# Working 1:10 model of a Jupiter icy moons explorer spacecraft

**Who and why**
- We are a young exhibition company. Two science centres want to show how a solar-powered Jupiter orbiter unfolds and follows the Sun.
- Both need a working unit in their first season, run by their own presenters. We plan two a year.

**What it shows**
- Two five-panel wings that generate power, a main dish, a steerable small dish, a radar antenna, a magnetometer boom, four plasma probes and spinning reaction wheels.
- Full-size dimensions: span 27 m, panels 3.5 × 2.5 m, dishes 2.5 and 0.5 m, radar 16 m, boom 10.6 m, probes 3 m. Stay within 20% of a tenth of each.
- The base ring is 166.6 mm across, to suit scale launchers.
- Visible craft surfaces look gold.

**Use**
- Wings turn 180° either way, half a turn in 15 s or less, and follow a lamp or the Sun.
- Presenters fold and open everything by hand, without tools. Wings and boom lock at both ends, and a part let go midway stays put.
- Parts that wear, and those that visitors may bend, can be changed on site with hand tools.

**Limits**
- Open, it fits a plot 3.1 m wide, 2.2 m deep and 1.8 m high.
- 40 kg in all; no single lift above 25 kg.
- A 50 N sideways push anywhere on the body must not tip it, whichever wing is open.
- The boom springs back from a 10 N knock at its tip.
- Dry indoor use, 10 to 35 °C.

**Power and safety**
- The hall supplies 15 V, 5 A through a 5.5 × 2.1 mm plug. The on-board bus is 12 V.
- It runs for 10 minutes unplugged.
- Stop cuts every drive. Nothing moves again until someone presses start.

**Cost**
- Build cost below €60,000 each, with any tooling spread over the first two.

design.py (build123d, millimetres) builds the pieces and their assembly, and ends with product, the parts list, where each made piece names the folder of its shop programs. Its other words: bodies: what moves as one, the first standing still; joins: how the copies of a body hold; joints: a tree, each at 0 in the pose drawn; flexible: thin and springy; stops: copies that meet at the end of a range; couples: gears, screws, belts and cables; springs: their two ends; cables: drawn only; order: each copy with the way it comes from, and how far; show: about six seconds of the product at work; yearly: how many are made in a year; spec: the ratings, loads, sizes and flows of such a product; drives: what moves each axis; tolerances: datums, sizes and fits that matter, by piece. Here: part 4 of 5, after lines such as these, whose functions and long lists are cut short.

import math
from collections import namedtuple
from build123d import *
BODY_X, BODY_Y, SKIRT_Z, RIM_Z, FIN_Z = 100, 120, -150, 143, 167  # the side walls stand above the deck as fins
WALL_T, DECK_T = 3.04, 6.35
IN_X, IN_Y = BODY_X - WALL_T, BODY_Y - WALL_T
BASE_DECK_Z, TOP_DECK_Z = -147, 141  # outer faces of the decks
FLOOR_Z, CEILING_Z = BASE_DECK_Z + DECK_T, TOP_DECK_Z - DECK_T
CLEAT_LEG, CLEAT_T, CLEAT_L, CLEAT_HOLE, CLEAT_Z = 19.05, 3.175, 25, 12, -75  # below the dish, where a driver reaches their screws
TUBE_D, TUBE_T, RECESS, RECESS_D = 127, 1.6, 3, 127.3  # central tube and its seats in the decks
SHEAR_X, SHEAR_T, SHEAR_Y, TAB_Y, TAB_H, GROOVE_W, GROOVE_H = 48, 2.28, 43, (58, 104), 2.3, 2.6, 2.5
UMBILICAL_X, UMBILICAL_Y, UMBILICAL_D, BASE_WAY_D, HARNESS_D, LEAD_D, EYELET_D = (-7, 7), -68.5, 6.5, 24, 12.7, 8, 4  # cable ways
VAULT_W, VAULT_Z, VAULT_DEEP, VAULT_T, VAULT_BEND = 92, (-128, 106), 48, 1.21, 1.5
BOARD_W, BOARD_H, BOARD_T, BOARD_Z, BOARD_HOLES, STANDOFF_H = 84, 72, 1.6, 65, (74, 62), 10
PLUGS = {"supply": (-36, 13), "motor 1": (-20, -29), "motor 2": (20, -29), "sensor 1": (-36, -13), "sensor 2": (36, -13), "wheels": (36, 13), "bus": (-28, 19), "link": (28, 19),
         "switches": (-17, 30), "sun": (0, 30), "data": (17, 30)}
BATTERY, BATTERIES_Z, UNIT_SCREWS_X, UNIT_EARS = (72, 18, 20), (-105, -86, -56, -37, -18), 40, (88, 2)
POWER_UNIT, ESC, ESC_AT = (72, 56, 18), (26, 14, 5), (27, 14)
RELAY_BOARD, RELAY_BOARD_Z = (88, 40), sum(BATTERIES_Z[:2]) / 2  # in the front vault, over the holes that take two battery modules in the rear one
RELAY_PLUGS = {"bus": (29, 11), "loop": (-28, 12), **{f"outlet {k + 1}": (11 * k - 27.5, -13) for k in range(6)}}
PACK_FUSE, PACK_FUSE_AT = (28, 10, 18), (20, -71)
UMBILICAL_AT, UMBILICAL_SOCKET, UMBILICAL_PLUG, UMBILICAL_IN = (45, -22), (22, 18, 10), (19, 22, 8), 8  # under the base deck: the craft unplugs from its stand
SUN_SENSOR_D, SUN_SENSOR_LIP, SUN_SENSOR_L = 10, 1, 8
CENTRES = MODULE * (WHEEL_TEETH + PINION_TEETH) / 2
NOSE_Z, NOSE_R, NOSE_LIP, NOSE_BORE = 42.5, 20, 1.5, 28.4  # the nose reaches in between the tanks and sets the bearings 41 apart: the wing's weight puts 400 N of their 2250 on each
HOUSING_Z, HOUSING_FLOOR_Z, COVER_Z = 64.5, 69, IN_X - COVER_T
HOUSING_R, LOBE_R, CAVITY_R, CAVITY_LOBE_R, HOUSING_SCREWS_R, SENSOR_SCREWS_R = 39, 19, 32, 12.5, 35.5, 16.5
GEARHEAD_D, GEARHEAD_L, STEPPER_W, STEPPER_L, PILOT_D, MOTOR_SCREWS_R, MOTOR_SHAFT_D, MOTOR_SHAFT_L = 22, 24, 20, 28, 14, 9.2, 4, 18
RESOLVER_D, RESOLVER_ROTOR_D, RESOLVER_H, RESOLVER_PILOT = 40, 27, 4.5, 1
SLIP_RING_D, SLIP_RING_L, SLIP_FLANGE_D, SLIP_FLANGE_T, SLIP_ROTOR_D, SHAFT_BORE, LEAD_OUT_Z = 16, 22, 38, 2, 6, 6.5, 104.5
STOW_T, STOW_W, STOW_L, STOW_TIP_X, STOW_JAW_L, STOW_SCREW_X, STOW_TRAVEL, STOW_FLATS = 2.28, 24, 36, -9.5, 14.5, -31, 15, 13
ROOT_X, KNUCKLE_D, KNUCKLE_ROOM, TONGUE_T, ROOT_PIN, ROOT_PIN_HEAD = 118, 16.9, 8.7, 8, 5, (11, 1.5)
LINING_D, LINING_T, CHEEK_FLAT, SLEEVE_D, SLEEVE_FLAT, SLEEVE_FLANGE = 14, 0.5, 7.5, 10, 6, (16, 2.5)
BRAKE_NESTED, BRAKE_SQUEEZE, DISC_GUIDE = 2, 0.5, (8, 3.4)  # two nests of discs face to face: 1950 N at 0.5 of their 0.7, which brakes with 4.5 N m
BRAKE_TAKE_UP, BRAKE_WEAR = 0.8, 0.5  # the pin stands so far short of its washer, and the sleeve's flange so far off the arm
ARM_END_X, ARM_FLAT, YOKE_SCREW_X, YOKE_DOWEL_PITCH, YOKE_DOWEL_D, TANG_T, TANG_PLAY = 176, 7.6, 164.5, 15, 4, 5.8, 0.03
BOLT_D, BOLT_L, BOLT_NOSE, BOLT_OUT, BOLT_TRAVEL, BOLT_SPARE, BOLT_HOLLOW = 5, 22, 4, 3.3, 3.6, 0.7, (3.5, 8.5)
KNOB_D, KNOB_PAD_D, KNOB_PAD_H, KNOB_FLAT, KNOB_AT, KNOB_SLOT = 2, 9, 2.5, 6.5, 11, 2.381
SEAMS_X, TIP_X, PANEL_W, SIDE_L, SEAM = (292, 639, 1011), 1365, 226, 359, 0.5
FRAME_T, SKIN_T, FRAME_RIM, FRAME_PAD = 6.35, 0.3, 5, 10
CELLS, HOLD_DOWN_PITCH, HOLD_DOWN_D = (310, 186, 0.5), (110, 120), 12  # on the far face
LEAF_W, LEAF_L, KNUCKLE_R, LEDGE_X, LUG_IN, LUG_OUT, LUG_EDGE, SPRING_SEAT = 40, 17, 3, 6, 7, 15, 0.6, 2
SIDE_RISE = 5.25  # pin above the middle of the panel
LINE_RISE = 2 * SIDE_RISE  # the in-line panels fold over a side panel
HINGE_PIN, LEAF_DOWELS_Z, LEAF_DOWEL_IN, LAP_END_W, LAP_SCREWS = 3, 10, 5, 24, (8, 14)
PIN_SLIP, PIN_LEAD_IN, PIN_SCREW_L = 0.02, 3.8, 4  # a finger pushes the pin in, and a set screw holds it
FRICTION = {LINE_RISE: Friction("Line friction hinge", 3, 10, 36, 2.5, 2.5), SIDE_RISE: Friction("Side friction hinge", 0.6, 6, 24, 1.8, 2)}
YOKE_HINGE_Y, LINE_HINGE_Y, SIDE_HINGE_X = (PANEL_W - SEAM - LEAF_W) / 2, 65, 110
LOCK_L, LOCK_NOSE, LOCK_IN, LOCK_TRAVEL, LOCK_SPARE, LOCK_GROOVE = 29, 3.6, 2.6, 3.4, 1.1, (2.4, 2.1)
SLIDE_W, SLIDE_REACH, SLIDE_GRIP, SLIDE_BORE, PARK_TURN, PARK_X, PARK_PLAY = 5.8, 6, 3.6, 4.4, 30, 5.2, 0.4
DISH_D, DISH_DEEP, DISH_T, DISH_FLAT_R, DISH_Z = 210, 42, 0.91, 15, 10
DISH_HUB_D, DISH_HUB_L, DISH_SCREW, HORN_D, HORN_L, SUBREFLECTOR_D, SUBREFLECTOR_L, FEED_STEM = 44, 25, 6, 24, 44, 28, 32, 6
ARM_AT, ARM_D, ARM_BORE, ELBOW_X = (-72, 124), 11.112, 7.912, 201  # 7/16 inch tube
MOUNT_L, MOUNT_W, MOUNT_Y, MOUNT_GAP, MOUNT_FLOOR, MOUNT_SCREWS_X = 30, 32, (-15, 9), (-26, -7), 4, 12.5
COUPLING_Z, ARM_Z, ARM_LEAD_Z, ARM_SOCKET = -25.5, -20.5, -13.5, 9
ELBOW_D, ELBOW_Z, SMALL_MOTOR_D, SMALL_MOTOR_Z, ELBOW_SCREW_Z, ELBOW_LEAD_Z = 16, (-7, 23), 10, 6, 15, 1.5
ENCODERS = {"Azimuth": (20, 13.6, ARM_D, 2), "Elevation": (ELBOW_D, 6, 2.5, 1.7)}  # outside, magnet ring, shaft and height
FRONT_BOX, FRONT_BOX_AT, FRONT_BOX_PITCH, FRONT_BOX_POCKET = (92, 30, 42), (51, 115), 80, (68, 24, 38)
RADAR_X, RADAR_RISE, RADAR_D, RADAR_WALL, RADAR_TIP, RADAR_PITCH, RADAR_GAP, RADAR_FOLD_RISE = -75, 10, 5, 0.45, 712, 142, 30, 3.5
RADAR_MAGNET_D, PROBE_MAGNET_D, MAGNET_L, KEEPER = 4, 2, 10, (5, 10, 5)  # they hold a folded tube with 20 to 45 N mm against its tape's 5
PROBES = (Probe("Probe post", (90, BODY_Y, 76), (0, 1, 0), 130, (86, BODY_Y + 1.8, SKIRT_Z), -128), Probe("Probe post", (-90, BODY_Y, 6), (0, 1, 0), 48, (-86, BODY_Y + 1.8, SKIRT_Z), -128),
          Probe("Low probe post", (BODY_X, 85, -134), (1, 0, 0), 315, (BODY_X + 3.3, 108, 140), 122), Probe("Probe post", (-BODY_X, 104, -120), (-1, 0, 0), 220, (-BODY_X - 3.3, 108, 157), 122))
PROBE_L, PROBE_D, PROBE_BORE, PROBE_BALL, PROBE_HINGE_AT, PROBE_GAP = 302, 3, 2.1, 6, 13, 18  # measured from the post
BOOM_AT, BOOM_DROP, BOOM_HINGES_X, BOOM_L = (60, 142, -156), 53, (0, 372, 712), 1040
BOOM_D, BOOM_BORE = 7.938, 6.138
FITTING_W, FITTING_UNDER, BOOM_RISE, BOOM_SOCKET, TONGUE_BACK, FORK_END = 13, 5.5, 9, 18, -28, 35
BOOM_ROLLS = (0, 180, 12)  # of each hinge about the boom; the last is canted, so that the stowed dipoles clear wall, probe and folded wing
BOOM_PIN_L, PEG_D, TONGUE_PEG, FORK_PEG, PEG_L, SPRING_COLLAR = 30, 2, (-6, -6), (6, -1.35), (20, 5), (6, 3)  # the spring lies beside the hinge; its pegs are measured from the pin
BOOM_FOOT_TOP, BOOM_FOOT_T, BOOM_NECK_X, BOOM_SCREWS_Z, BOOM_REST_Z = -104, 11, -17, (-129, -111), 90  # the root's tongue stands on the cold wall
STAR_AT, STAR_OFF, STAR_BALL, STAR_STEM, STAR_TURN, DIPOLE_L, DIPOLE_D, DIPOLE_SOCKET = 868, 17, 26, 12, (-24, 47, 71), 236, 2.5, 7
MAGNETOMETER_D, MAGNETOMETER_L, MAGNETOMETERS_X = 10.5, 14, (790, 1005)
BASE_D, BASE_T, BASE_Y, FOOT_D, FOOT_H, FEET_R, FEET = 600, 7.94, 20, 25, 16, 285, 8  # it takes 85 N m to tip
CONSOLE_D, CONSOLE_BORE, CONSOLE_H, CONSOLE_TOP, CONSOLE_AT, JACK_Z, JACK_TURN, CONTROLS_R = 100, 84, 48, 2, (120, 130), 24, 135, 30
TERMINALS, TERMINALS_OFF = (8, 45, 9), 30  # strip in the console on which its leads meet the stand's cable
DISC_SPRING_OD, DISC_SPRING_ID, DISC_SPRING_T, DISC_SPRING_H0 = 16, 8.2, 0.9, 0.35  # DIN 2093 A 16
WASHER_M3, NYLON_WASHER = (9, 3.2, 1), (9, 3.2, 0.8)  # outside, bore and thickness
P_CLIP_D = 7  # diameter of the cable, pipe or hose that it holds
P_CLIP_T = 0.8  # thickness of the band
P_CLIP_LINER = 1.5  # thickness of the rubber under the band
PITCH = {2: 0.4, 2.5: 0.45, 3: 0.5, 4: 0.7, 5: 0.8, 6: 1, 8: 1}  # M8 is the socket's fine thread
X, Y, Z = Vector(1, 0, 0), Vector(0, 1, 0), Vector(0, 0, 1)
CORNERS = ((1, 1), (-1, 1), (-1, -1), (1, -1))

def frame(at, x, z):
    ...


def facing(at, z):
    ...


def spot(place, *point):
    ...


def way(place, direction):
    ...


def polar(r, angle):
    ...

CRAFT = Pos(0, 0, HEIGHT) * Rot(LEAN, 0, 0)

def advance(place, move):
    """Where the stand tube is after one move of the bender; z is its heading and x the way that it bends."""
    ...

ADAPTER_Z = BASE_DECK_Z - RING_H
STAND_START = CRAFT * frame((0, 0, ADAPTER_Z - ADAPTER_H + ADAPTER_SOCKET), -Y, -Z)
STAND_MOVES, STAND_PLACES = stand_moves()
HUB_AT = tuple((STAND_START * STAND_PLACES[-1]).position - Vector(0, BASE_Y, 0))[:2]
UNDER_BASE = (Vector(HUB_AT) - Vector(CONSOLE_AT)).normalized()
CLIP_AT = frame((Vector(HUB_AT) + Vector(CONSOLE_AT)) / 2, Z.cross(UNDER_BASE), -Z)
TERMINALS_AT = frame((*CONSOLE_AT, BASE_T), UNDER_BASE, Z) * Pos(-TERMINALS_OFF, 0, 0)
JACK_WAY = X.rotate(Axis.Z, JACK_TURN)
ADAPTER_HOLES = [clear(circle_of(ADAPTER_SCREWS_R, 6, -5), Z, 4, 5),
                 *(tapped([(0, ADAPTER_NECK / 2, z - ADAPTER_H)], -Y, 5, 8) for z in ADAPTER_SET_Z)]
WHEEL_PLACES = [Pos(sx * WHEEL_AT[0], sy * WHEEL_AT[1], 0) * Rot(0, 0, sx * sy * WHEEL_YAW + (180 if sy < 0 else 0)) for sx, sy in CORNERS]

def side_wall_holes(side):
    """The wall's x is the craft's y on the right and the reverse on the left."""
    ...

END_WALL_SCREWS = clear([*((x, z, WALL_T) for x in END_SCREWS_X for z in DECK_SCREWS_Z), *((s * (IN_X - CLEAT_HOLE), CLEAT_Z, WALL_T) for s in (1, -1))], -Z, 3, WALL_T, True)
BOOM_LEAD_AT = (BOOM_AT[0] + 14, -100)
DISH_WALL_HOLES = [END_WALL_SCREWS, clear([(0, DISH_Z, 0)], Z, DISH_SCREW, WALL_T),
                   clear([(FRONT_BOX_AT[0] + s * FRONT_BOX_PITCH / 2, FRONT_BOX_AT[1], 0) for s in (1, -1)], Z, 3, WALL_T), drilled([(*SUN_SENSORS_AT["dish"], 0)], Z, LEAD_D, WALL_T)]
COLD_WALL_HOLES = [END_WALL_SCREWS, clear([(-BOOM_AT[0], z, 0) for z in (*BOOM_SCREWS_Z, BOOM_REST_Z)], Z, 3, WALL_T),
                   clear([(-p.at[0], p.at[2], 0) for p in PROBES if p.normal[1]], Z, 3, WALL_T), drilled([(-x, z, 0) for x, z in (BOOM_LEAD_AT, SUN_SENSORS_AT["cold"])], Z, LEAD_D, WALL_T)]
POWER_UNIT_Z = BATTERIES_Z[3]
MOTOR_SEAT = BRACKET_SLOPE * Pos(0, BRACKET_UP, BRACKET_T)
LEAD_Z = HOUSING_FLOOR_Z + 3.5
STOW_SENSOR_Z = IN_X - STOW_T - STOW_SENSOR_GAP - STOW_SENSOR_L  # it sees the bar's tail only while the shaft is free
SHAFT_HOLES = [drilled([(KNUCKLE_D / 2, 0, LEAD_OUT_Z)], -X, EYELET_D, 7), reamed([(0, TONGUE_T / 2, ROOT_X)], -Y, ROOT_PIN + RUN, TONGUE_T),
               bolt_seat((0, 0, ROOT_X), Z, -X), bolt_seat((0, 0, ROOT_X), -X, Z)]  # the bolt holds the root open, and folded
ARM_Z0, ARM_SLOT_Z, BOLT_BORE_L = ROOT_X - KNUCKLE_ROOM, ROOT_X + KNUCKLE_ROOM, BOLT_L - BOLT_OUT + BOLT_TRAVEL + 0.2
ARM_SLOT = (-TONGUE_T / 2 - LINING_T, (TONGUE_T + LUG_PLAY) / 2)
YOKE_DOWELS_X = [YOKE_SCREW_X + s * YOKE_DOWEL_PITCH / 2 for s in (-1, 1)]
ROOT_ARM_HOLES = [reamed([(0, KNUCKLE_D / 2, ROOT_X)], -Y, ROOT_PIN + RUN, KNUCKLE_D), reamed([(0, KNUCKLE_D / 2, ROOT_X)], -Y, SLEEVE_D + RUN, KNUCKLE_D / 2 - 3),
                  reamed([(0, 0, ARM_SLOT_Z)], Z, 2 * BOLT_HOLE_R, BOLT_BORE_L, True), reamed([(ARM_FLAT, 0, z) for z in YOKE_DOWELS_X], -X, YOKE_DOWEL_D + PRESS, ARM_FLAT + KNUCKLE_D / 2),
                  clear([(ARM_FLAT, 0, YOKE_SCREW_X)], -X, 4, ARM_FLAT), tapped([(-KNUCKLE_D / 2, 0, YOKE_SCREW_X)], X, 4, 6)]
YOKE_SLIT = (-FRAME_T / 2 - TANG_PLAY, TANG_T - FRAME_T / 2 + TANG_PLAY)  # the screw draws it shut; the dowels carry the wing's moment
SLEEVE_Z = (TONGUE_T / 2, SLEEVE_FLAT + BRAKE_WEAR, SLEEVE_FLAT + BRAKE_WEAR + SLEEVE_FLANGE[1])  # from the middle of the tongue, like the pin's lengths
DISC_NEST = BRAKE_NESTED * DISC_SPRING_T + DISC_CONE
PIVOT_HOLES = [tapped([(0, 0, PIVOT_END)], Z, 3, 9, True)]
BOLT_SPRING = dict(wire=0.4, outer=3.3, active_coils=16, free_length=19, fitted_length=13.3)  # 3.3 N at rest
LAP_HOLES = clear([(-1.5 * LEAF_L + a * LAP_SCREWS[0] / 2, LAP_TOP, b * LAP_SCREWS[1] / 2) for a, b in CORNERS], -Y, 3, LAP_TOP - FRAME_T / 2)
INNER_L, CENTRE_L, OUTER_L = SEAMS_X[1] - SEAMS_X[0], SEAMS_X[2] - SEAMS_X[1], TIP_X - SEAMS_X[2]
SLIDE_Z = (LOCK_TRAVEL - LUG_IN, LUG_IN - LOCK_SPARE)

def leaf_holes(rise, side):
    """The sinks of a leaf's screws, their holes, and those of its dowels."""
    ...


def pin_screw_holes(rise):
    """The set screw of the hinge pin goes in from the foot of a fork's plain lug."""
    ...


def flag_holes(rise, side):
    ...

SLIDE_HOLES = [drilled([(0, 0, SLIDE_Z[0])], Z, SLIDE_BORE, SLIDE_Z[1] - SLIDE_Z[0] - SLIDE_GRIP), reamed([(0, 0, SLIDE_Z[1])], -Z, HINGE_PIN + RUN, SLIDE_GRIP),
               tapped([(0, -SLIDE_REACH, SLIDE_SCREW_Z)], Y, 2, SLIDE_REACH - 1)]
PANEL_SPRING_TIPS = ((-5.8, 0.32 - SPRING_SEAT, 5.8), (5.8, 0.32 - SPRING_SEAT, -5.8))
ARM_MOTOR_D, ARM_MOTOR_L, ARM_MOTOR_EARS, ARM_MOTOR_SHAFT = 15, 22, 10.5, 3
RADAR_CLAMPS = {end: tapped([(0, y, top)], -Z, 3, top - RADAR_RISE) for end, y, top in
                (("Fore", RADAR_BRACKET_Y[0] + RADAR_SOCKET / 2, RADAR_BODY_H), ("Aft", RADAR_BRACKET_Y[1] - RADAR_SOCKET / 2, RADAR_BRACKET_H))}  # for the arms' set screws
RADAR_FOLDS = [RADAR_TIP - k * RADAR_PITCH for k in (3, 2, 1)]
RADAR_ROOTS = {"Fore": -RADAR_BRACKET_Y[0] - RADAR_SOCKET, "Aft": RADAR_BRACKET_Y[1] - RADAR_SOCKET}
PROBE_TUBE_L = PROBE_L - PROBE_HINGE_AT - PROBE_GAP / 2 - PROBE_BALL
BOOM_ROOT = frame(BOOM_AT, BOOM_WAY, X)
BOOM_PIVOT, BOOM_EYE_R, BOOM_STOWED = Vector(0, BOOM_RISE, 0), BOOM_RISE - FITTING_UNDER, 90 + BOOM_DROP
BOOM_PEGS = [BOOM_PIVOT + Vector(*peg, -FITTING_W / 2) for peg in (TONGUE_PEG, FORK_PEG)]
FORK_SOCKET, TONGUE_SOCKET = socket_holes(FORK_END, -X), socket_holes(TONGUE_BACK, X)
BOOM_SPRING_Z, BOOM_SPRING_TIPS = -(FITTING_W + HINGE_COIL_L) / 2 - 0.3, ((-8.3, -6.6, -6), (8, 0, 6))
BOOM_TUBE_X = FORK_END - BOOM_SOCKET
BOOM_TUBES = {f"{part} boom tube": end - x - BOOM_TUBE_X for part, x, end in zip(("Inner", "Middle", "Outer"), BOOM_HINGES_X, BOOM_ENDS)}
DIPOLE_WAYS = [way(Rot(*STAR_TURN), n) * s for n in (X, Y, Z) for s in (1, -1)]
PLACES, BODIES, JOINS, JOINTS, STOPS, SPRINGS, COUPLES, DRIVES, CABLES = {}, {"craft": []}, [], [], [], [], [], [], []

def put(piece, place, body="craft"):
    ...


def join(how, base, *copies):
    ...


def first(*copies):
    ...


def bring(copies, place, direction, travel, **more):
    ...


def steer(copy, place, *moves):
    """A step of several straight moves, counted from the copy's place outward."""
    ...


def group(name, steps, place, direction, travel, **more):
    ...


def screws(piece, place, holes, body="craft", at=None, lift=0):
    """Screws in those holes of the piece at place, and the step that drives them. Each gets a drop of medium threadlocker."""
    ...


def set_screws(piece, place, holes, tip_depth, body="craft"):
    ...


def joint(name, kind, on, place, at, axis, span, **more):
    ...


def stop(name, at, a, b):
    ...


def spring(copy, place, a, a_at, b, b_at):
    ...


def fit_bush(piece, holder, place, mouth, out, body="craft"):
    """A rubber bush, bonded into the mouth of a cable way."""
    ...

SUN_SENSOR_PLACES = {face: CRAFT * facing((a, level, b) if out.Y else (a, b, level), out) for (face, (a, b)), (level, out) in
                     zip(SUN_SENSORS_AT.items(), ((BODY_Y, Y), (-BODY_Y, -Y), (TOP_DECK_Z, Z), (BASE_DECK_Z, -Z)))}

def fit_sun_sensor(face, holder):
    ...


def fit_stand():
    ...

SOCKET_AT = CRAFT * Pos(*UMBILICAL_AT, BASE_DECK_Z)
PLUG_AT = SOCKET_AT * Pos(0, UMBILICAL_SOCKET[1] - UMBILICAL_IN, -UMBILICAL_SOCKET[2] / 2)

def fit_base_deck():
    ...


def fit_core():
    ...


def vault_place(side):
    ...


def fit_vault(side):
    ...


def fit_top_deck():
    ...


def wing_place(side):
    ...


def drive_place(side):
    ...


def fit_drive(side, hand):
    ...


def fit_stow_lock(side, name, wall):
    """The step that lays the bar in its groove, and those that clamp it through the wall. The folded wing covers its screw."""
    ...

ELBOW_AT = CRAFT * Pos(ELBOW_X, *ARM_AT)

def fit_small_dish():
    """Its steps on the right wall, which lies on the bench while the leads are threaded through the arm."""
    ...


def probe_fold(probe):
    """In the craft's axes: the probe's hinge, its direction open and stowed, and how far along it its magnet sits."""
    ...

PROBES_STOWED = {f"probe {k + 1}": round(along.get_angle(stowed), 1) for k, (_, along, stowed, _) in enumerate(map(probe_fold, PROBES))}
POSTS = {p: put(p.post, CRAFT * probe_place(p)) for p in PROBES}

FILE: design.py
def fit_keepers(wall, normal):
    """A magnet behind the wall under the magnet of each probe that stows on it."""
    keepers = []
    for probe in (p for p in PROBES if Vector(p.normal) == normal):
        hinge, _, stowed, reach = probe_fold(probe)
        over = hinge + stowed * reach
        keepers.append(put("Keeper magnet", CRAFT * frame(over - normal * ((over - Vector(probe.at)).dot(normal) + WALL_T), Z.cross(normal), -normal)))
    join("glue", wall, *keepers)
    return bring(keepers, CRAFT, -normal, 8)


def fit_side_wall(side, hand, extras):
    place, holes = CRAFT * frame((side * IN_X, 0, 0), Y * side, X * side), side_wall_holes(side)
    wall, cones = put(f"{hand.title()} wall", place), [put("Hold-down cone", place * Pos(p)) for p in holes[2].at]
    join("glue", wall, *cones)
    cleats = [put("Cleat", CRAFT * Pos(sx * IN_X, sy * IN_Y, CLEAT_Z) * Rot(0, 0, 180 + 90 * k)) for k, (sx, sy) in enumerate(CORNERS) if sx == side]
    bar, clamp = fit_stow_lock(side, f"{hand} stow lock", wall)
    steps = [first(wall), bring(cones, place, Z, 8), bring(cleats, place, -Z, 10), screws("Sunk screw M3x6", place, holes[0], at=holes[0].at[-2:]),
             *group(f"{hand} drive", [*fit_drive(side, hand), bar], place, -Z, 40), screws("Sunk screw M3x20", place, holes[1]), *clamp,
             bring([POSTS[p] for p in PROBES if p.normal[0] == side], place, Z, 10), screws("Cap screw M3x6", place, holes[3]),
             fit_keepers(wall, X * side), *extras]
    return [*group(f"{hand} wall", steps, place, Z, 100), screws("Sunk screw M3x10", place, holes[0], at=holes[0].at[:-2])]


def fit_end_walls():
    front, rear = CRAFT * frame((0, -IN_Y, 0), X, -Y), CRAFT * frame((0, IN_Y, 0), -X, Y)
    hub_at = front * Pos(0, DISH_Z, WALL_T)
    dish_at = hub_at * Pos(0, 0, DISH_HUB_L + DISH_T)
    horn, mirror_ = put("Feed horn", dish_at), put("Subreflector", dish_at * Pos(0, 0, HORN_L))
    join("glue", horn, mirror_)
    dish_steps = [first(wall := put("Dish wall", front)), fit_sun_sensor("dish", wall), bring([put("Front box", front * Pos(*FRONT_BOX_AT, WALL_T)), put("Dish hub", hub_at)], front, Z, 10),
                  screws("Cap screw M3x10", front, DISH_WALL_HOLES[2]), bring(put("Main dish", dish_at), front, Z, 30),
                  *group("feed", [first(horn), bring(mirror_, front, Z, 12)], front, Z, 50), screws("Cap screw M6x40", front, DISH_WALL_HOLES[1])]
    fittings = [put("Boom root tongue", CRAFT * BOOM_ROOT), put("Boom rest", CRAFT * facing((BOOM_AT[0], BODY_Y, BOOM_REST_Z), Y)),
                *(POSTS[p] for p in PROBES if p.normal[1])]
    cold_steps = [first(wall := put("Cold wall", rear)), fit_bush("Lead bush", wall, rear, COLD_WALL_HOLES[3].at[0], -Z), bring(fittings, rear, Z, 10),
                  screws("Cap screw M3x10", rear, COLD_WALL_HOLES[1]), screws("Cap screw M3x6", rear, COLD_WALL_HOLES[2]), fit_keepers(wall, Y), fit_sun_sensor("cold", wall)]
    return [step for name, steps, place in (("dish wall", dish_steps, front), ("cold wall", cold_steps, rear))
            for step in (*group(name, steps, place, Z, 30), screws("Sunk screw M3x10", place, END_WALL_SCREWS, at=END_WALL_SCREWS.at[:-2]),
                         screws("Sunk screw M3x6", place, END_WALL_SCREWS, at=END_WALL_SCREWS.at[-2:]))]


def fit_bolt(name, on, holder, tongue, place):
    """A latch bolt in the mouth of its bore at place, z into the bore and x out of the knob's slot."""
    floor = BOLT_L - BOLT_OUT - BOLT_HOLLOW[1]
    bolt, coil = put("Latch bolt", place * Pos(0, 0, -BOLT_OUT), name), put("Bolt spring", place * Pos(0, 0, floor), on)
    knob = put("Latch knob", place * facing((0, 0, KNOB_AT - BOLT_OUT), X), name)
    join("press", bolt, knob)
    joint(name, "slide", on, place, (0, 0, 0), Z, [0, BOLT_TRAVEL])
    stop(name, 0, bolt, tongue)
    stop(name, BOLT_TRAVEL, knob, holder)
    spring(coil, place, on, (0, 0, floor + BOLT_SPRING["fitted_length"]), name, (0, 0, floor))
    return bolt, [bring(coil, place, -Z, 45), bring(bolt, place, -Z, 35), bring(knob, place, X, 15)]


def fit_lock(name, body, tongue, fork, place):
    """A lock in its tongue. Gives its pin, the copies that slide, and the steps."""
    slide, coil, pin = put("Lock slide", place, name), put("Lock spring", place * Pos(0, 0, -LUG_IN), body), put("Lock pin", place, name)
    screw = set_screws("Set screw M2x4", place, SLIDE_HOLES[2], SLIDE_REACH - LOCK_GROOVE[0] / 2, name)
    joint(name, "turn-slide", body, place, (0, 0, 0), -Z, {"slide": [0, LOCK_TRAVEL], "turn": [0, PARK_TURN]}, after={f"{name}.slide": LOCK_TRAVEL})
    stop(f"{name}.slide", 0, pin, fork)
    stop(f"{name}.slide", LOCK_TRAVEL, slide, tongue)
    spring(coil, place, body, (0, 0, -LUG_IN), name, (0, 0, SLIDE_Z[1] - SLIDE_GRIP))
    return pin, [pin, slide, *screw["put"]], [*group(name, [first(slide), bring(coil, place, -Z, 10)], place, X, 10), steer(pin, place, Z * (LOCK_L - LOCK_IN + 0.6), X * 10), screw]


def fit_hinge_line(name, inner, seams, rise, after, on_yoke=False, forks_inside=False):
    """Two hinges at the places seams and a friction hinge between them; the first locks, and on the yoke both do. Gives the leaves, and the steps that lock and pin them."""
    kind, (tongue_body, fork_body) = "Line" if rise == LINE_RISE else "Side", (name, inner) if forks_inside else (inner, name)
    middle = frame((seams[0].position + seams[1].position) / 2, way(seams[0], X), way(seams[0], Z))
    tongues, forks, locking, pinning, aside, free = [], [], [], [], {}, {}
    for k, place in enumerate(seams):
        locks = on_yoke or k == 0
        tongues.append(tongue := put("Yoke tongue" if on_yoke else f"{kind} tongue", place, tongue_body))
        forks.append(fork := put(f"{kind} fork" if locks else f"Floating {kind.lower()} fork", place, fork_body))
        locking.append([])
        if locks:
            pin, sliding, locking[k] = fit_lock(lock := f"{name} lock {k + 1}", tongue_body, tongue, fork, place)
            aside.update(dict.fromkeys(sliding, way(place, -Z) * LOCK_TRAVEL))
            free[f"{lock}.slide"], catch = LOCK_TRAVEL, [pin, fork]
        if kind == "Line" or not locks:
            coil = put("Panel spring", place * Pos(0, rise, 0), tongue_body)
            spring(coil, place * Pos(0, rise, 0), tongue_body, PANEL_SPRING_TIPS[0], fork_body, PANEL_SPRING_TIPS[1])
            pinning.append(bring(coil, place, Y, 10))
        pinning += [bring(put("Dowel 3x40", place * Pos(0, rise, -LEAF_W / 2), fork_body), Location(), (place.position - middle.position).normalized(), 45),
                    set_screws(f"Set screw M2x{PIN_SCREW_L}", place, pin_screw_holes(rise)[0], FRAME_T / 2 + rise - HINGE_PIN / 2, fork_body)]
    unit, halves = FRICTION[rise], (("barrel", -1, tongue_body), ("shaft", 1, fork_body))
    pinning += [bring([put(f"{unit.name} {part}", middle, body) for part, _, body in halves], middle, Y, 15),
                *(screws("Sunk screw M2.5x8" if kind == "Line" else "Sunk screw M2x6", middle, flag_holes(rise, side), body) for _, side, body in halves)]
    # On the stand a hand leads it, and the friction hinge holds it whenever its lock is drawn
    joint(name, "hinge", inner, seams[0], (0, rise, 0), -Z if forks_inside else Z, [0, 180], after={**after, **free}, holds_by=catch)
    stop(name, 0, forks[0], tongues[0])
    stop(name, 180, forks[0], tongues[0])
    return dict(tongues=tongues, forks=forks, seams=seams, rise=rise, locking=locking, pinning=pinning, aside=aside, free=free, folded={**free, name: 180}, name=name)


def fit_leaves(line, fork, body):
    """The steps that dowel and screw one side of a hinge line to its finished panel. All goes in from the seam, the lock last, and comes out that way when it is worn."""
    steps, side = [], 1 if fork else -1
    for leaf, place, locking in zip(line["forks" if fork else "tongues"], line["seams"], line["locking"]):
        sinks, _, holes = leaf_holes(line["rise"], side)
        dowels = [put(pin, place * frame(Vector(p) + holes.along * LEAF_DOWEL_IN, Y, -holes.along), body) for pin, p in zip(("Dowel 3x12", "Diamond pin"), holes.at)]
        join("press", leaf, *dowels)  # the diamond's lands face the skins: it keeps the leaf level, and lets the holes' distance stray by 0.08
        steps += [*group(f"{leaf} fitted", [first(leaf), bring(dowels, place, X * side, 10)], place, X * -side, 35),
                  screws("Cap screw M2.5x16", place, sinks, body, lift=-sinks.depth), *([] if fork else locking)]
    return steps


def fit_panel(kind, place, body, leaves):
    rim, core = put(f"{kind} frame", place * Pos(0, 0, -FRAME_T / 2), body), put(f"{kind} core", place * Pos(0, 0, -FRAME_T / 2), body)
    skins = [put(f"{kind} skin", place * Pos(0, 0, z), body) for z in (-FRAME_T / 2 - SKIN_T, FRAME_T / 2)]
    cells = put("Cell laminate", place * Pos(0, 0, FRAME_T / 2 + SKIN_T), body)
    for skin in skins:
        join("glue", skin, rim, core)
    join("glue", skins[1], cells)
    return [first(rim), bring(skins[0], place, -Z, 20), bring(core, place, Z, 20), bring(skins[1], place, Z, 20), bring(cells, place, Z, 20),
            *(step for line, fork in leaves for step in fit_leaves(line, fork, body))]


def fit_brake(drive, arm, body):
    """The step that lines the root arm's cheek, and those that pin the arm to the shaft and set the brake."""
    place = drive * frame((0, 0, ROOT_X), Z, Y)
    lining, sleeve = put("Brake lining", place * Pos(0, 0, ARM_SLOT[0]), body), put("Brake sleeve", place, body)
    rims = place * Pos(0, 0, SLEEVE_Z[2] + DISC_NEST)
    discs = [put("Disc spring", rims * facing(n * k * DISC_SPRING_T, n), body) for n in (Z, -Z) for k in range(BRAKE_NESTED)[::-int(n.Z)]]
    pin, washer = put("Root pin", place, body), put("Washer M3", place * Pos(0, 0, -CHEEK_FLAT - WASHER_M3[2]), body)
    join("glue", arm, lining)
    return bring(lining, drive, -Z, 20), [*group(f"{body} pin", [first(pin), *(bring(copy, place, -Z, 22) for copy in (*discs, sleeve))], place, Z, 25),
                                          bring(washer, place, -Z, 5), screws("Cap screw M3x8", place, PIVOT_HOLES[0], body, lift=BRAKE_TAKE_UP + WASHER_M3[2])]


def fit_wing(side, hand):
    """It is put together flat on the bench, and then pinned to its shaft."""
    wing, drive, root = wing_place(side), drive_place(side), f"{hand} root hinge"
    shaft, arm = f"Drive shaft-{1 if side > 0 else 2}", put("Root arm", drive, root)
    lining, pinning = fit_brake(drive, arm, root)
    bolt, latching = fit_bolt(f"{hand} root latch", root, arm, shaft, drive * Pos(0, 0, ARM_SLOT_Z))
    names = [f"{hand} {part} panel" for part in ("inner", "centre", "outer", "back side", "front side")]
    middles = [(a + b) / 2 for a, b in zip(SEAMS_X, (*SEAMS_X[1:], TIP_X))]

    def seams(points, across, fold):
        return [wing * frame(p, across, across.cross(fold)) for p in points]

    def line_seams(k, across, fold, y=LINE_HINGE_Y):
        return seams([(SEAMS_X[k], s * y, 0) for s in (1, -1)], across, fold)

    # A wing is stowed with its shaft locked: side, outer and centre panels fold, the inner one half way, then the root, and the inner one home
    held = {f"{hand} stow lock": STOW_TRAVEL}
    sides = [fit_hinge_line(name, names[1], seams([(middles[1] + s * SIDE_HINGE_X, edge * PANEL_W / 2, 0) for s in (1, -1)], Y * edge, Z * edge), SIDE_RISE, held) for name, edge in zip(names[3:], (1, -1))]
    folded = {**held, **sides[0]["folded"], **sides[1]["folded"]}
    outer = fit_hinge_line(names[2], names[1], line_seams(2, -X, Z), LINE_RISE, folded, forks_inside=True)
    centre = fit_hinge_line(names[1], names[0], line_seams(1, X, -Z), LINE_RISE, folded := {**folded, **outer["folded"]})
    unlatched = {**PROBES_STOWED, f"{hand} root latch": BOLT_TRAVEL}
    inner = fit_hinge_line(names[0], root, line_seams(0, X, Z, YOKE_HINGE_Y), LINE_RISE, {**folded, **unlatched, root: 90}, on_yoke=True)  # it clears the body only with the root shut
    joint(root, "hinge", f"{hand} wing", drive, (0, 0, ROOT_X), -Y, [0, 90], after={**folded, **centre["folded"], **inner["free"], names[0]: 90, **unlatched}, holds_by=[bolt, shaft])
    stop(root, 0, arm, shaft)
    stop(root, 90, arm, shaft)
    dowels = [put("Dowel 4x16", drive * facing(p, -X), root) for p in ROOT_ARM_HOLES[3].at]
    yoke = [first(tang := put("Yoke", wing * Pos(0, 0, -FRAME_T / 2), root))]
    for holder in (arm, tang):
        join("press", holder, *dowels)  # with the screw tight, one reamer goes through arm and yoke
    for leaf, place, locking in zip(inner["tongues"], inner["seams"], inner["locking"]):
        yoke += [*group(f"{leaf} fitted", [first(leaf), *locking], place, Y, 20), screws("Cap screw M3x10", place, LAP_HOLES, root)]
    yoke += [*group(f"{hand} root arm", [first(arm), *latching, lining], wing, -X, 30), screws("Cap screw M4x16", drive, ROOT_ARM_HOLES[4], root), bring(dowels, drive, X, 20)]

    def panel(kind, place, line, leaves):
        return fit_panel(kind, wing * place, line["name"], leaves)

    def hang(line, name, steps):
        return [*group(name, steps, line["seams"][0], X, 25, aside=line["aside"]), *line["pinning"]]

    pair = [*panel("Outer", Pos(middles[2], 0, 0), outer, [(outer, False)]),
            *hang(outer, names[1], panel("Centre", Pos(middles[1], 0, 0), centre, [(centre, True), (outer, True), *((line, False) for line in sides)]))]
    bench = [*yoke, *hang(inner, names[0], panel("Inner", Pos(middles[0], 0, 0), inner, [(inner, True), (centre, False)])), *hang(centre, f"{hand} centre and outer panel", pair)]
    for line, place in zip(sides, (Pos(middles[1], PANEL_W, 0), Pos(middles[1], -PANEL_W, 0) * Rot(0, 0, 180))):
        bench += hang(line, line["name"], panel("Side", place, line, [(line, True)]))
    return [fit_bush("Lead sleeve", shaft, drive, SHAFT_HOLES[0].at[0], X, f"{hand} wing"), *group(f"{hand} array", bench, wing, X, 30), *pinning]


def boom_hinge_place(k):
    return CRAFT * BOOM_ROOT * Pos(BOOM_HINGES_X[k], 0, 0) * Rot(BOOM_ROLLS[k], 0, 0)


def fit_socket(fitting, carrier, place, holes, body):
    """The spring pin that holds a boom tube in a fitting; a punch drives it out again."""
    pin = put("Spring pin", place * Pos(holes[1].at[0].X, 0, 0), body)
    join("press", pin, fitting, carrier)
    return bring(pin, place, Z, 15)


def fit_boom():
    """It is put together on the bench, and then pinned to the tongue on the cold wall."""
    boom, names = CRAFT * BOOM_ROOT, ("craft", "boom root", "boom elbow 1", "boom elbow 2")
    tongue, bench = "Boom root tongue-1", []
    for k, (inner, name) in enumerate(zip(names, names[1:])):
        place, span = boom_hinge_place(k), 180 if k else BOOM_STOWED
        if k:
            bench += [bring(tongue := put("Boom tongue", place, inner), place, X, 25), fit_socket(tongue, carrier, place, TONGUE_SOCKET, inner)]
        fork, carrier = put("Boom fork", place, name), put(list(BOOM_TUBES)[k], place * frame((BOOM_TUBE_X, 0, 0), Z, X), name)
        coil_at, pin_at = place * Pos(0, BOOM_RISE, BOOM_SPRING_Z), place * Pos(0, BOOM_RISE, FITTING_W / 2 - BOOM_PIN_L)
        coil, pin, collar = put("Boom spring", coil_at, inner), put(f"Dowel 3x{BOOM_PIN_L}", pin_at, name), put("Spring collar", pin_at, name)
        pegs = [put(f"Dowel 2x{length}", place * facing(p + Z * depth, -Z), body) for p, length, depth, body in zip(BOOM_PEGS, PEG_L, (6, 2.3), (inner, name))]
        join("press", tongue, pegs[0])
        join("press", fork, pin, pegs[1])
        join("press", pin, collar)
        bolt, latching = fit_bolt(f"{name} latch", name, fork, tongue, place * frame((KNUCKLE_ROOM, BOOM_RISE, 0), Z, X))
        # The spring opens and latches the hinge only when the boom's weight is taken off; on the stand a hand leads it, and if it drops, the tubes take the blow at half their yield
        joint(name, "hinge", inner, place, BOOM_PIVOT, Z, [0, span], holds_by=[bolt, tongue],
              after={**({"boom elbow 2 latch": BOLT_TRAVEL, "boom elbow 2": 180} if k == 1 else {}), f"{name} latch": BOLT_TRAVEL})
        stop(name, 0, fork, tongue)
        stop(name, span, *((fork, tongue) if k else (carrier, "Boom rest-1")))
        spring(coil, coil_at, inner, BOOM_SPRING_TIPS[0], name, BOOM_SPRING_TIPS[1])
        segment = [first(fork), *latching, bring(carrier, place, X, 25), fit_socket(fork, carrier, place, FORK_SOCKET, name)]
        pinning = [bring([pin, *pegs], place, -Z, 20), bring(coil, place, -Z, 20), bring(collar, place, -Z, 8)]
        if k:
            bench += [*group(name, segment, place, X, 25), *pinning]
        else:
            bench, hanging = segment, pinning
    sensors = [put("Magnetometer", boom * facing((x, 0, 0), X), name) for x in MAGNETOMETERS_X]
    star = boom * frame((STAR_AT, -STAR_OFF, 0), X, -Y)
    hub, rods = put("Dipole hub", star, name), [put("Dipole rod", star * facing(n * (STAR_BALL / 2 - DIPOLE_SOCKET), n), name) for n in DIPOLE_WAYS]
    join("glue", carrier, hub, *sensors)
    join("glue", hub, *rods)
    bench += [bring(sensors[0], boom, X, 260), bring(hub, boom, X, 190), bring(sensors[1], boom, X, 45), *(bring(rod, star, n, 15) for rod, n in zip(rods, DIPOLE_WAYS))]
    return [*group("boom", bench, boom, X, 25), *hanging]


def fit_radar(end, side):
    place, inner = CRAFT * frame((RADAR_X, 0, TOP_DECK_Z + RADAR_RISE), Y * side, X * side), "craft"
    root_at, clamp = place * facing((RADAR_ROOTS[end], 0, 0), X), RADAR_CLAMPS[end]
    carrier, backing = put(f"{end} radar root", root_at), put("Radar plug", root_at)
    join("glue", carrier, backing)
    names = [f"{end.lower()} radar fold {k}" for k in (1, 2, 3)]

    def magnet(x, body):
        """Bonded in each tube, all the same way round: folded, they lie side by side and attract."""
        join("glue", carrier, copy := put("Radar magnet", place * facing((x - MAGNET_L / 2, 0, 0), X), body))
        return bring(copy, place, X, RADAR_PITCH / 2 + MAGNET_L)

    steps = [*group(f"{end.lower()} radar arm", [first(carrier), bring(backing, place, -X, 25)], place, X, 30),
             set_screws(f"Set screw M3x{4 if side < 0 else 6}", CRAFT * Pos(RADAR_X, 0, TOP_DECK_Z), clamp, clamp.depth - RADAR_D / 2),
             magnet(RADAR_FOLDS[0] - RADAR_PITCH / 2, inner)]
    for k, (name, x) in enumerate(zip(names, RADAR_FOLDS)):
        fold = place * Pos(x, 0, 0) * Rot(180 * (k % 2), 0, 0)
        tape = put("Radar hinge", fold, inner)
        join("glue", tape, carrier, carrier := put("Radar segment" if k < 2 else "Radar tip", fold * facing((RADAR_GAP / 2, 0, 0), X), name))
        joint(name, "hinge", inner, fold, (0, RADAR_FOLD_RISE, 0), Z, [0, 180], flexes=tape, **({"after": dict.fromkeys(names[:k:-1], 180)} if k < 2 else {}))
        steps += [bring(tape, place, X, 15), bring(carrier, place, X, 15), magnet(x + RADAR_PITCH / 2, name)]
        inner = name
    return steps


def fit_probe(name, probe):
    hinge, along, stowed, reach = probe_fold(probe)
    place = CRAFT * frame(hinge, along, along.cross(stowed))
    tape, rod = put("Probe hinge", place), put("Probe tube", place * facing((PROBE_GAP / 2, 0, 0), X), name)
    tip, magnet = put("Probe tip", place * facing((PROBE_GAP / 2 + PROBE_TUBE_L, 0, 0), X), name), put("Probe magnet", place * facing((reach - MAGNET_L / 2, 0, 0), X), name)
    join("glue", tape, POSTS[probe], rod)
    join("glue", rod, tip, magnet)
    joint(name, "hinge", "craft", place, (0, 0, 0), Z, [0, PROBES_STOWED[name]], flexes=tape)
    return [bring(tape, place, X, 15), bring(rod, place, X, 15), bring(magnet, place, X, PROBE_L - reach), bring(tip, place, X, 10)]


BODY_STEPS = [*fit_base_deck(), *fit_core(), *fit_vault(1), *fit_vault(-1), *fit_top_deck(), *fit_side_wall(1, "right", fit_small_dish()),
              *fit_side_wall(-1, "left", []), *fit_end_walls()]
ORDER = [*fit_stand(), *group("body", BODY_STEPS, CRAFT, Z, 30), screws("Cap screw M4x10", CRAFT * Pos(0, 0, ADAPTER_Z), ADAPTER_HOLES[0]),
         steer(put("Umbilical plug", PLUG_AT), CRAFT, Y * (UMBILICAL_IN + 2), Z * -55),  # it hangs out of the adapter's window until the craft is bolted down
         *fit_wing(1, "right"), *fit_wing(-1, "left"), *fit_boom(), *fit_radar("Fore", -1), *fit_radar("Aft", 1), *(step for name, probe in zip(PROBES_STOWED, PROBES) for step in fit_probe(name, probe))]

# ---------------------------------------------------------------- Cables
# A bundle is drawn as one cable, without its lacing and without the in-line plugs at each wall, battery and wing root
# Leads pass the bushes with bare crimped contacts, which then click into their housings. Those of a side wall stay outside the
# central tube: they are laid through the shear walls' windows from the open ends of the body, before the end walls go on.


def on(place, points, body="craft"):
    return [(body, spot(place, *p)) for p in points]


def cable(d, *runs, finish="black rubber"):
    stops = [stop for run in runs for stop in run]
    points = [p for _, p in stops]
    legs = [(b - a).normalized() / (b - a).length for a, b in zip(points, points[1:])]
    CABLES.append({"d": d, "finish": finish, "through": [[body, p, (a + b).normalized()] for (body, p), a, b in zip(stops, [legs[0], *legs], [*legs, legs[-1]])]})


def plug(side, name, shift=(0, 0)):
    """The last stretch of a cable, down into a plug of the rear (1) or front (-1) board."""
    x, y = PLUGS[name]
    return on(vault_place(side), [(x + shift[0], BOARD_Z + y + shift[1], STANDOFF_H + BOARD_T + z) for z in (14, 7, 0)])


def terminal(x, y):
    """The first stretch of a cable, up from the power unit."""
    return on(vault_place(-1), [(x, POWER_UNIT_Z + y, VAULT_T + POWER_UNIT[2] + z) for z in (0, 6)])


def relay_plug(name, shift=0):
    """The first stretch of a cable, up from a plug of the relay board."""
    x, y = RELAY_PLUGS[name]
    return on(vault_place(-1), [(x + shift, RELAY_BOARD_Z + y, STANDOFF_H + BOARD_T + z) for z in (0, 7, 14)])


def lay_stand():
    base = Pos(0, BASE_Y, FOOT_H)
    console, strip, low = base * Pos(*CONSOLE_AT, BASE_T), base * TERMINALS_AT, CONSOLE_H - CONSOLE_TOP
    jack = JACK_WAY * (CONSOLE_D / 2 - 13) + Z * JACK_Z
    cable(2.2, on(console, [jack + Z * 1.5, (-21, 23, 26), (-12, 25, 27), (-4.7, CONTROLS_R - 1.7, 27)]), finish="red rubber")  # the supply goes to the fuse first
    leads = ((2.2, -19, [(1.5, CONTROLS_R, 20), (12, 29, 22), (22, 25, 22)]), (2.2, -14, [jack - Z * 1.5, (-20, 20, 22.5), (0, 17, 23), (20, 18, 23)]), (2, -4, [(7.9, 0, 23), (13, 2, 25), (24, 7, 24)]),
             (2.5, 3, [(CONTROLS_R, 0, low - 9.7), (CONTROLS_R, 1, 29)]), (2, 11, [(-CONTROLS_R, 0, low - 6.5), (2 - CONTROLS_R, -3, 31), (-8, -16, 27), (22, -11, 25)]),
             (2, 19, [(2.75, -CONTROLS_R, 27), (14, -27, 27), (28, -18, 24)]))
    for d, pole, start in leads:  # from fuse, supply socket, stop button, mode switch, data socket and start button
        cable(d, on(console, start), on(strip, [(0, pole, TERMINALS[2] + z) for z in (7, 0)]))
    under, over = P_CLIP_D / 2 + P_CLIP_LINER + P_CLIP_T, BASE_T + TERMINALS[2] / 2
    down = [Vector(CONSOLE_AT) + UNDER_BASE * a + Z * z for a, z in ((TERMINALS[0] / 2 - TERMINALS_OFF, over), (-19, over + 0.5), (-9, 10.5), (-0.5, 3.2), (8, -4), (20, -under), (34, -under), (50, -under))]
    up = [Vector(HUB_AT) - UNDER_BASE * a + Z * z for a, z in ((70, -under), (44, -9), (22, -11), (9, -8), (1, 0), (-2, 12), (-1.5, 26))]
    clip = [spot(CLIP_AT, 0, s * 10, under) for s in (-1, 1)]
    in_tube = [advance(STAND_START * place, (move[0], move[1] * k / 3, *move[2:])).position for move, place in zip(STAND_MOVES, STAND_PLACES) if move[0] != "TURN" for k in range(3)]
    round_the_engine = [(3, 0, -216), (3, 0, -205), (0, 0, -193.5), (-8, 0, -185.5), (-19, 1, -182), (-33, 8, -178), (-40, 24, -173), (-33, 41, -168), (-15, 49, -164), (3, 50, -160),
                        (21, 49, -157), (38, 42, -154), (UMBILICAL_AT[0], 24, -152)]  # its slack lets the plug be drawn out of the window
    cable(P_CLIP_D, on(base, [*down, *clip, *up]), on(Location(), in_tube[:1:-1]), on(CRAFT, round_the_engine), on(PLUG_AT, [(0, UMBILICAL_PLUG[1], 0)]))

def lay_supply():
    front, rear, back = vault_place(-1), vault_place(1), -UMBILICAL_SOCKET[2] / 2
    (signal_x, supply_x), floor = UMBILICAL_X, VAULT_Z[0]
    cable(4.4, on(SOCKET_AT, [(5, 0, back), (4.5, -8, back - 1)]), on(CRAFT, [(43, -42, -159), (30, -51, -165), (18, -59, -166), (10, -66, -161), *((supply_x, UMBILICAL_Y, z) for z in (-151, -141))]),
          on(front, [(supply_x, floor - 3, 7.6), (supply_x, floor + 5, 7.6), (supply_x, -105, 4.5), (supply_x, -85, 5), (supply_x, POWER_UNIT_Z - POWER_UNIT[1] / 2, 8)]))
    ends = ([*on(front, [(-14, -100, 4.5), (-25, -79, 5), (-28, -71, 11), (-28, -70.5, 25), (-28, -77, 32)]), *relay_plug("loop")[::-1]],
            [*on(front, [(-8, -100, 4.5), (-11, -78, 5), (-12, -70, 12), (-12, -69, 34), (-13, -55, 48), (-14, 0, 49), (-14, 60, 47), (PLUGS["switches"][0], 86, 42)]), *plug(-1, "switches")],
            [*on(front, [(-4, -100, 4.5), (-6, -78, 5.5), (-6, -70, 12), (-3, -69, 34), (2, -55, 48), (12, 0, 49), (13, 60, 47), (PLUGS["data"][0], 86, 42)]), *plug(-1, "data")])
    for k, end in enumerate(ends):  # the relay loop, the mode switch and the data socket, three cores each
        a, b = polar(1, 180 - 120 * k)
        cable(1.5, on(SOCKET_AT, [(2.5 * k - 8, 0, back), (2.5 * k - 9, -7, back)]), on(CRAFT, [(22 + 2 * k, -45 - k, -157), (4 + k, -55 - 2 * k, -160), (-5 + a, -65 + b, -159)]),
              on(CRAFT, [(signal_x + a, UMBILICAL_Y + b, z) for z in (-152, -141)]), on(front, [(signal_x + a, floor + z, 8 - b) for z in (-3, 4)]), end)
    top, fuse_top, (fuse_x, fuse_z) = VAULT_T + BATTERY[2], VAULT_T + PACK_FUSE[2], PACK_FUSE_AT
    ends = (([(40, fuse_z, 35), (fuse_x + 12, fuse_z, 28), (fuse_x + 11, fuse_z, fuse_top)], 2.5, "red rubber"), ([(39, -80, 36), (31, BATTERIES_Z[1], 28), (30, BATTERIES_Z[1], top)], 2.5, "black rubber"),
            ([(40, -66, 35), (33, BATTERIES_Z[2] - 2, 28), (32, BATTERIES_Z[2], top)], 1.5, "black rubber"))
    for (end, d, finish), x, z in zip(ends, (-26, -20, -32), (-72, -76, -68)):  # the pack's two leads, and the pair of its middle module's thermistor
        cable(d, terminal(x, -18), on(CRAFT, [(x - 5, -97, z + 12), (-SHEAR_X, -99, z), (-74, -75, z - 2), (-82, 0, z - 2), (-74, 75, z - 2), (-SHEAR_X, 98, z)]), on(rear, end), finish=finish)
    cable(2.5, on(rear, [(fuse_x + 4, z, h) for z, h in ((fuse_z, fuse_top), (fuse_z, top + 4), (fuse_z + 9, top + 13), (BATTERIES_Z[2] + 3, top + 4), (BATTERIES_Z[2] + 3, top))]), finish="red rubber")
    for k, (a, b) in enumerate(zip(BATTERIES_Z, BATTERIES_Z[1:])):
        for x, finish in ((14 + 4 * (k % 2), "red rubber"), (-14 - 4 * (k % 2), "black rubber")):
            cable(2, on(rear, [(x, a, top), (x, a + 1, top + 4), (x, (a + b) / 2, top + 11), (x, b - 1, top + 4), (x, b, top)]), finish=finish)
    for shift, finish in ((-2, "red rubber"), (2, "black rubber")):
        x = RELAY_PLUGS["bus"][0] + shift
        cable(2.5, terminal(x, -24), on(front, [(x, -64, 32), (x, -73, 36), (x, -81, 33)]), relay_plug("bus", shift)[::-1], finish=finish)
    cable(2.5, relay_plug("outlet 3"), on(front, [(-7, -98, 37), (-7, -70, 42), (-12, -40, 42), (-28, -5, 44), (-36, 60, 40)]), plug(-1, "supply"), finish="red rubber")
    cable(2.5, relay_plug("outlet 4"), on(front, [(5, -98, 37), (4, -60, 39), (0, -16, 35), (0, -2.8, 20)]), on(CRAFT, [(0, y, -2.8) for y in (-66, 0, 66)]),
          on(rear, [(0, -2, 24), (-10, 16, 40), (-30, 60, 40)]), plug(1, "supply"), finish="red rubber")
    cable(1.5, plug(-1, "link")[::-1], on(front, [(24, 70, 33), (4, 16, 32), (0, 3, 14)]), on(CRAFT, [(0, y, 3) for y in (-66, 0, 66)]), on(rear, [(0, 3, 14), (4, 16, 32), (24, 72, 38)]), plug(1, "link"))


def lay_sun_sensors():
    """The leads from the decks pass between a vault's edge and its wall."""
    front, rear, gap = vault_place(-1), vault_place(1), (TUBE_D / 2 + VAULT_DEEP + IN_Y) / 2
    tails = {face: on(place, [(0, 0, -SUN_SENSOR_L - back) for back in (0, 2)]) for face, place in SUN_SENSOR_PLACES.items()}
    cable(1.5, tails["cold"], on(rear, [(0, 75, 41), (1, 88, 36)]), plug(1, "sun", (1.2, 0)))
    cable(1.5, tails["base"], on(CRAFT, [(0, 105, -132.5), (0, gap - 3, -131), (0, gap, -124), (0, gap, -112), (1, gap, -92), (2, gap - 1, -55)]), on(rear, [(-8, 20, 48), (-9, 70, 44), (-3, 90, 36)]), plug(1, "sun", (-1.2, 0)))
    cable(1.5, tails["dish"], on(CRAFT, [(-82, -103, 119), (-66, -100, 106), (-SHEAR_X, -99, 100)]), on(front, [(-25, 100, 36), (-7, 98, 33)]), plug(-1, "sun", (-1.2, 0)))
    cable(1.5, tails["top"], on(CRAFT, [(-18, -105, 123), (-13, 1 - gap, 113), (-9, -gap, 104)]), on(front, [(-3, 97, 46), (1, 95, 36)]), plug(-1, "sun", (1.2, 0)))


def lay_wheels():
    top, front = VAULT_T + ESC[2], vault_place(-1)
    for (sx, sy), place, outlet in zip(CORNERS, WHEEL_PLACES, (6, 1, 2, 5)):
        vault, x, y = vault_place(sy), -sx * sy * ESC_AT[0], ESC_AT[1]
        feed = on(vault, [(0.75 * x, y - 12, 27), (0.75 * x, y, top + 8), (0.75 * x, y, top)])
        round_the_tube = [(sx * a, b, c) for a, b, c in ((30, -107, -44), (SHEAR_X, -101, -34), (76, -70, -50), (86, 0, -60), (76, 70, -50), (SHEAR_X, 100, -30), (30, 100, -18))]
        over_the_unit = [(sx * 26, -99, 37), (sx * 24, -72, 44)] if sy > 0 else [(sx * 17, -99, 37), (sx * 17, -60, 41), (sx * 19, -20, 39)]
        cable(2, relay_plug(f"outlet {outlet}"), on(front, over_the_unit), on(CRAFT, round_the_tube * (sy > 0)), feed, finish="red rubber")
        cable(1.2, plug(sy, "wheels", (0, 2.5 * sx))[::-1], on(vault, [((36 + x) / 2, 55, 44), (x, y + 8, 28), (x, y, top + 8), (x, y, top)]))
        seat = CRAFT * Pos(0, 0, FLOOR_Z) * place * MOTOR_SEAT
        cable(2, on(vault, [(math.copysign(ESC_AT[0] + ESC[0] / 2 - 3, x), y, top + z) for z in (0, 6)]), on(CRAFT, [(sx * SHEAR_X, sy * 86, 6), (sx * 60, sy * 94, -20), (sx * 68, sy * 100, -70)]),
              on(seat, [(0, 26, 4), (0, 18, 1.5), (0, 12.8, 1.5)]))


def lay_wing(side, hand):
    wing, rear, front, k = wing_place(side), vault_place(1), vault_place(-1), 1 if side > 0 else 2
    motor_end, slip_end = HOUSING_Z - GEARHEAD_L - STEPPER_L, NOSE_Z - SLIP_RING_L
    cable(2.2, on(CRAFT, [(side * x, y, z) for x, y, z in ((motor_end + 6, CENTRES, -STEPPER_W / 2), (motor_end + 9, CENTRES - 1, -14), (34, 30, -15), (50, 27, -15), (58, 28, -17), (61, 30, -26),
                                                           (61, 42, -40), (60, 64, -34), (55, 84, -14), (SHEAR_X, 90, -6), (34, 94, 8))]), plug(1, f"motor {k}"))
    cable(1.5, on(CRAFT, [(side * x, y, z) for x, y, z in ((STOW_SENSOR_Z, -HOUSING_SCREWS_R, 0), (60, -HOUSING_SCREWS_R - 1, -3), (59, -38, -16), (66, -30, -42), (76, 0, -53), (78, 24, -52),
                                                           (72, 68, -30), (60, 98, 0), (SHEAR_X, 103, 12), (34, 106, 40), (20, 106, 82))]), plug(1, "switches", (-2.5 * side, 0)))
    cable(2, on(CRAFT, [(side * x, y, z) for x, y, z in ((LEAD_Z, 0, -RESOLVER_D / 2), (LEAD_Z, 0, -30), (LEAD_Z, 0, -41), (74, 20, -50), (68, 66, -30), (58, 92, 2), (SHEAR_X, 97, 14), (38, 98, 36))]), plug(1, f"sensor {k}"))
    cable(2.2, on(CRAFT, [(side * x, y, z) for x, y, z in ((slip_end, 0, 0), (14, -3, 0), (13, -12, 0), (22, -21, 1), (40, -22.5, 3), (54, -22, 5), (60.5, -26, 6),
                                                           (61.5, -36, 9), (60, -60, 6), (56, -80, -8), (SHEAR_X, -88, -14), (30, -98, -22))]),
          terminal(10 * side, 14)[::-1], finish="red rubber")
    inner, centre, outer, back_side, front_side = (f"{hand} {part} panel" for part in ("inner", "centre", "outer", "back side", "front side"))
    middles, z = [(a + b) / 2 for a, b in zip(SEAMS_X, (*SEAMS_X[1:], TIP_X))], FRAME_T / 2 + SKIN_T + 0.6
    cable(1.2, on(wing, [(NOSE_Z + 9, 0, 0), (75, 0, -0.5), (98, 0, -2), (103, 0, -1), (LEAD_OUT_Z, 0, 2.5), (LEAD_OUT_Z, 0, 9), (105.5, 0, 15), (ROOT_X - 4, 3, 32)], f"{hand} wing"),
          on(wing, [(140, 11, 12), (165, 13, 5), (180, 19, 4.2), (200, 35, 4.2), (220, 53, 4.2), (238, 62, 4.4), (266, 66, 7), (SEAMS_X[0] - 4, 62, 14)], f"{hand} root hinge"), on(wing, [(middles[0] - CELLS[0] / 2, 60, z)], inner), finish="gold")

    def jumper(at, across, bodies, lengths, outside):
        """It lies flat on the cell face and crosses the seam in an S, with slack to pass round the edges if that face folds outward."""
        bend = [(30, -4, 0), (22, 4, 1), (6, 4, 12)] if outside else [(12, -8, 0), (4, -2, 1)]
        seam, halves = wing * frame((*at, z), across, Z), [[(-length / 2, -bend[0][0], 0), *((x, -y, h) for y, x, h in bend)] for length in lengths]
        cable(1.2, on(seam, halves[0], bodies[0]), on(seam * Rot(0, 0, 180), halves[1][2::-1], bodies[1]), finish="gold")

    jumper((SEAMS_X[1], 0), X, (inner, centre), (INNER_L - CELLS[0], CENTRE_L - CELLS[0]), True)
    jumper((SEAMS_X[2], -32), X, (centre, outer), (CENTRE_L - CELLS[0], OUTER_L - CELLS[0]), False)  # beside the friction hinge, like those of the side panels
    for edge, body in ((1, back_side), (-1, front_side)):
        jumper((middles[1] - SIDE_HINGE_X / 2, edge * PANEL_W / 2), Y * edge, (centre, body), [PANEL_W - CELLS[1]] * 2, edge < 0)


def lay_small_dish():
    y, z = ARM_AT
    cable(2, on(CRAFT, [(56, y, z - ARM_MOTOR_D / 2), (56, y - 1, 104), (54, -84, 88), (SHEAR_X, -93, 76), (24, -100, 50)]), plug(-1, "motor 2"))
    lead, azimuth, rim = IN_X + ARM_LEAD_Z, "small dish azimuth", ELBOW_D / 2
    inside = [(0, 0, SMALL_MOTOR_Z), (0, 0, 4), (-4, 0, 0.6), (-14, 0, 0.6)]
    outside = [(0, rim, ELBOW_Z[1] + 0.8), (0, rim + 1.4, ELBOW_Z[1] - 2), (0, rim + 1.5, 14), (0, rim + 5, ELBOW_LEAD_Z + 5), (0, rim + 4, ELBOW_LEAD_Z + 1.4), (0, rim, ELBOW_LEAD_Z), (0, 2, ELBOW_LEAD_Z - 0.3), (-4, 0, -0.6), (-14, 0, -0.6)]
    for d, start, shift, name in ((1.2, inside, 0.6, "motor 1"), (1, outside, -0.6, "sensor 1")):  # both hang in a slack loop behind the wall
        cable(d, on(ELBOW_AT, start, azimuth), on(CRAFT, [(lead + shift + a, y + b, z + c) for a, b, c in ((16, 0, shift), (4, 0, shift - 1), (0, 0, 3), (0, -1, 7))], azimuth),
              on(CRAFT, [(lead + shift, y - b, z + c) for b, c in ((9, 8.5), (21, 0), (22, -36), (23, -54), (29, -61), (35, -54))] + [(68, -105, 92 + shift), (SHEAR_X, -102, 84 + shift), (0, -104, 58 + shift)]), plug(-1, name), finish="gold")
    face = IN_X + MOUNT_GAP[1] - 1
    cable(1, on(CRAFT, [(face, y - ENCODERS["Azimuth"][0] / 2, z), (face, y - 18, z - 3), (84, -98, 100), (66, -97, 82), (SHEAR_X, -97, 72), (38, -98, 58)]), plug(-1, "sensor 2"))


def lay_boom():
    boom, names, side = CRAFT * BOOM_ROOT, ("craft", "boom root", "boom elbow 1", "boom elbow 2"), BOOM_D / 2 + 0.8
    runs = [plug(1, "bus")[::-1], on(CRAFT, [(32, 102, 76), (40, 104, 10), (42, 102, -55), (SHEAR_X, 102, -72), (70, 108, -92), *((BOOM_LEAD_AT[0], y, BOOM_LEAD_AT[1]) for y in (116, 121)), (73, 132, -110)])]
    for k, (inner, name) in enumerate(zip(names, names[1:])):
        x, (up, out) = BOOM_HINGES_X[k], (-1, 28) if k % 2 else (1, 15)  # it crosses each hinge in a loop on the pin's axis, beyond knob or spring
        loop = [(TONGUE_BACK - 1, 0, 9 * up), (-12, BOOM_RISE / 2, (out - 2) * up), (0, BOOM_RISE, out * up), (14, BOOM_RISE / 2, (out - 2) * up), (36, 0, 9 * up)]
        runs += [on(boom, [(x - back, 0, side) for back in (220, 140, 78, 63, 50) if k], inner), on(boom_hinge_place(k), loop[:3], inner),
                 on(boom_hinge_place(k), loop[3:], name), on(boom, [(x + 56, 0, side), (x + 72, 0, side)], name)]
    near, far = MAGNETOMETERS_X
    cable(1.2, *runs, on(boom, [(near, 0, side)], name), finish="gold")
    cable(1.2, on(boom, [(near + MAGNETOMETER_L, 0, side), *((STAR_AT + x, 0, side + 2.4 * (abs(x) < 10)) for x in (-40, -25, -8, 8, 25, 40, 70)), (far, 0, side)], name), finish="gold")


lay_stand()
lay_supply()
lay_sun_sensors()
lay_wheels()
lay_wing(1, "right")
lay_wing(-1, "left")
lay_small_dish()
lay_boom()


def copies(piece, shape):
    return [place * shape for place in PLACES[piece]]


def threads_of(groups):
    taps = [{"male": False, "d": h.d, "pitch": PITCH[h.d], "from": Vector(p), "to": Vector(p) + h.along * h.depth} for h in groups if h.kind == "tap" for p in h.at]
    return {"threads": taps} if taps else {}


def male(d, z0, z1):
    return {"male": True, "d": d, "pitch": PITCH.get(d, 1), "from": [0, 0, z0], "to": [0, 0, z1]}


def made(folder, material, finish, holes=()):
    return {"folder": folder, "material": material, "finish": finish, **threads_of(holes)}


def bought(name, material, finish, grams, holes=()):
    return {"bought": name, "material": material, "finish": finish, "grams": grams, **threads_of(holes)}


GENERAL, TANG_PLACE, SLIT_PLACE = "ISO 2768-mK", 0.02, 0.015  # the tang is gauged and the slit too, so that 0.025 to 0.095 of play is left to draw shut
GAUGE_X, GAUGE_Y = YOKE_SCREW_X + YOKE_DOWEL_PITCH / 4, 4
TOLERANCES = {"Yoke": {"general": GENERAL, "datums": [(GAUGE_X, GAUGE_Y, 0), *((x, 0, TANG_T / 2) for x in YOKE_DOWELS_X)],
                       "features": [{"at": (GAUGE_X, GAUGE_Y, TANG_T), "place": TANG_PLACE}]},
              "Root arm": {"general": GENERAL, "datums": [(YOKE_SLIT[0], GAUGE_Y, GAUGE_X), *((YOKE_SLIT[0] - 1, 0, z) for z in YOKE_DOWELS_X)],
                           "features": [{"at": (YOKE_SLIT[1], GAUGE_Y, GAUGE_X), "place": SLIT_PLACE}]},
              "together": [["Root arm", "Yoke"]]}
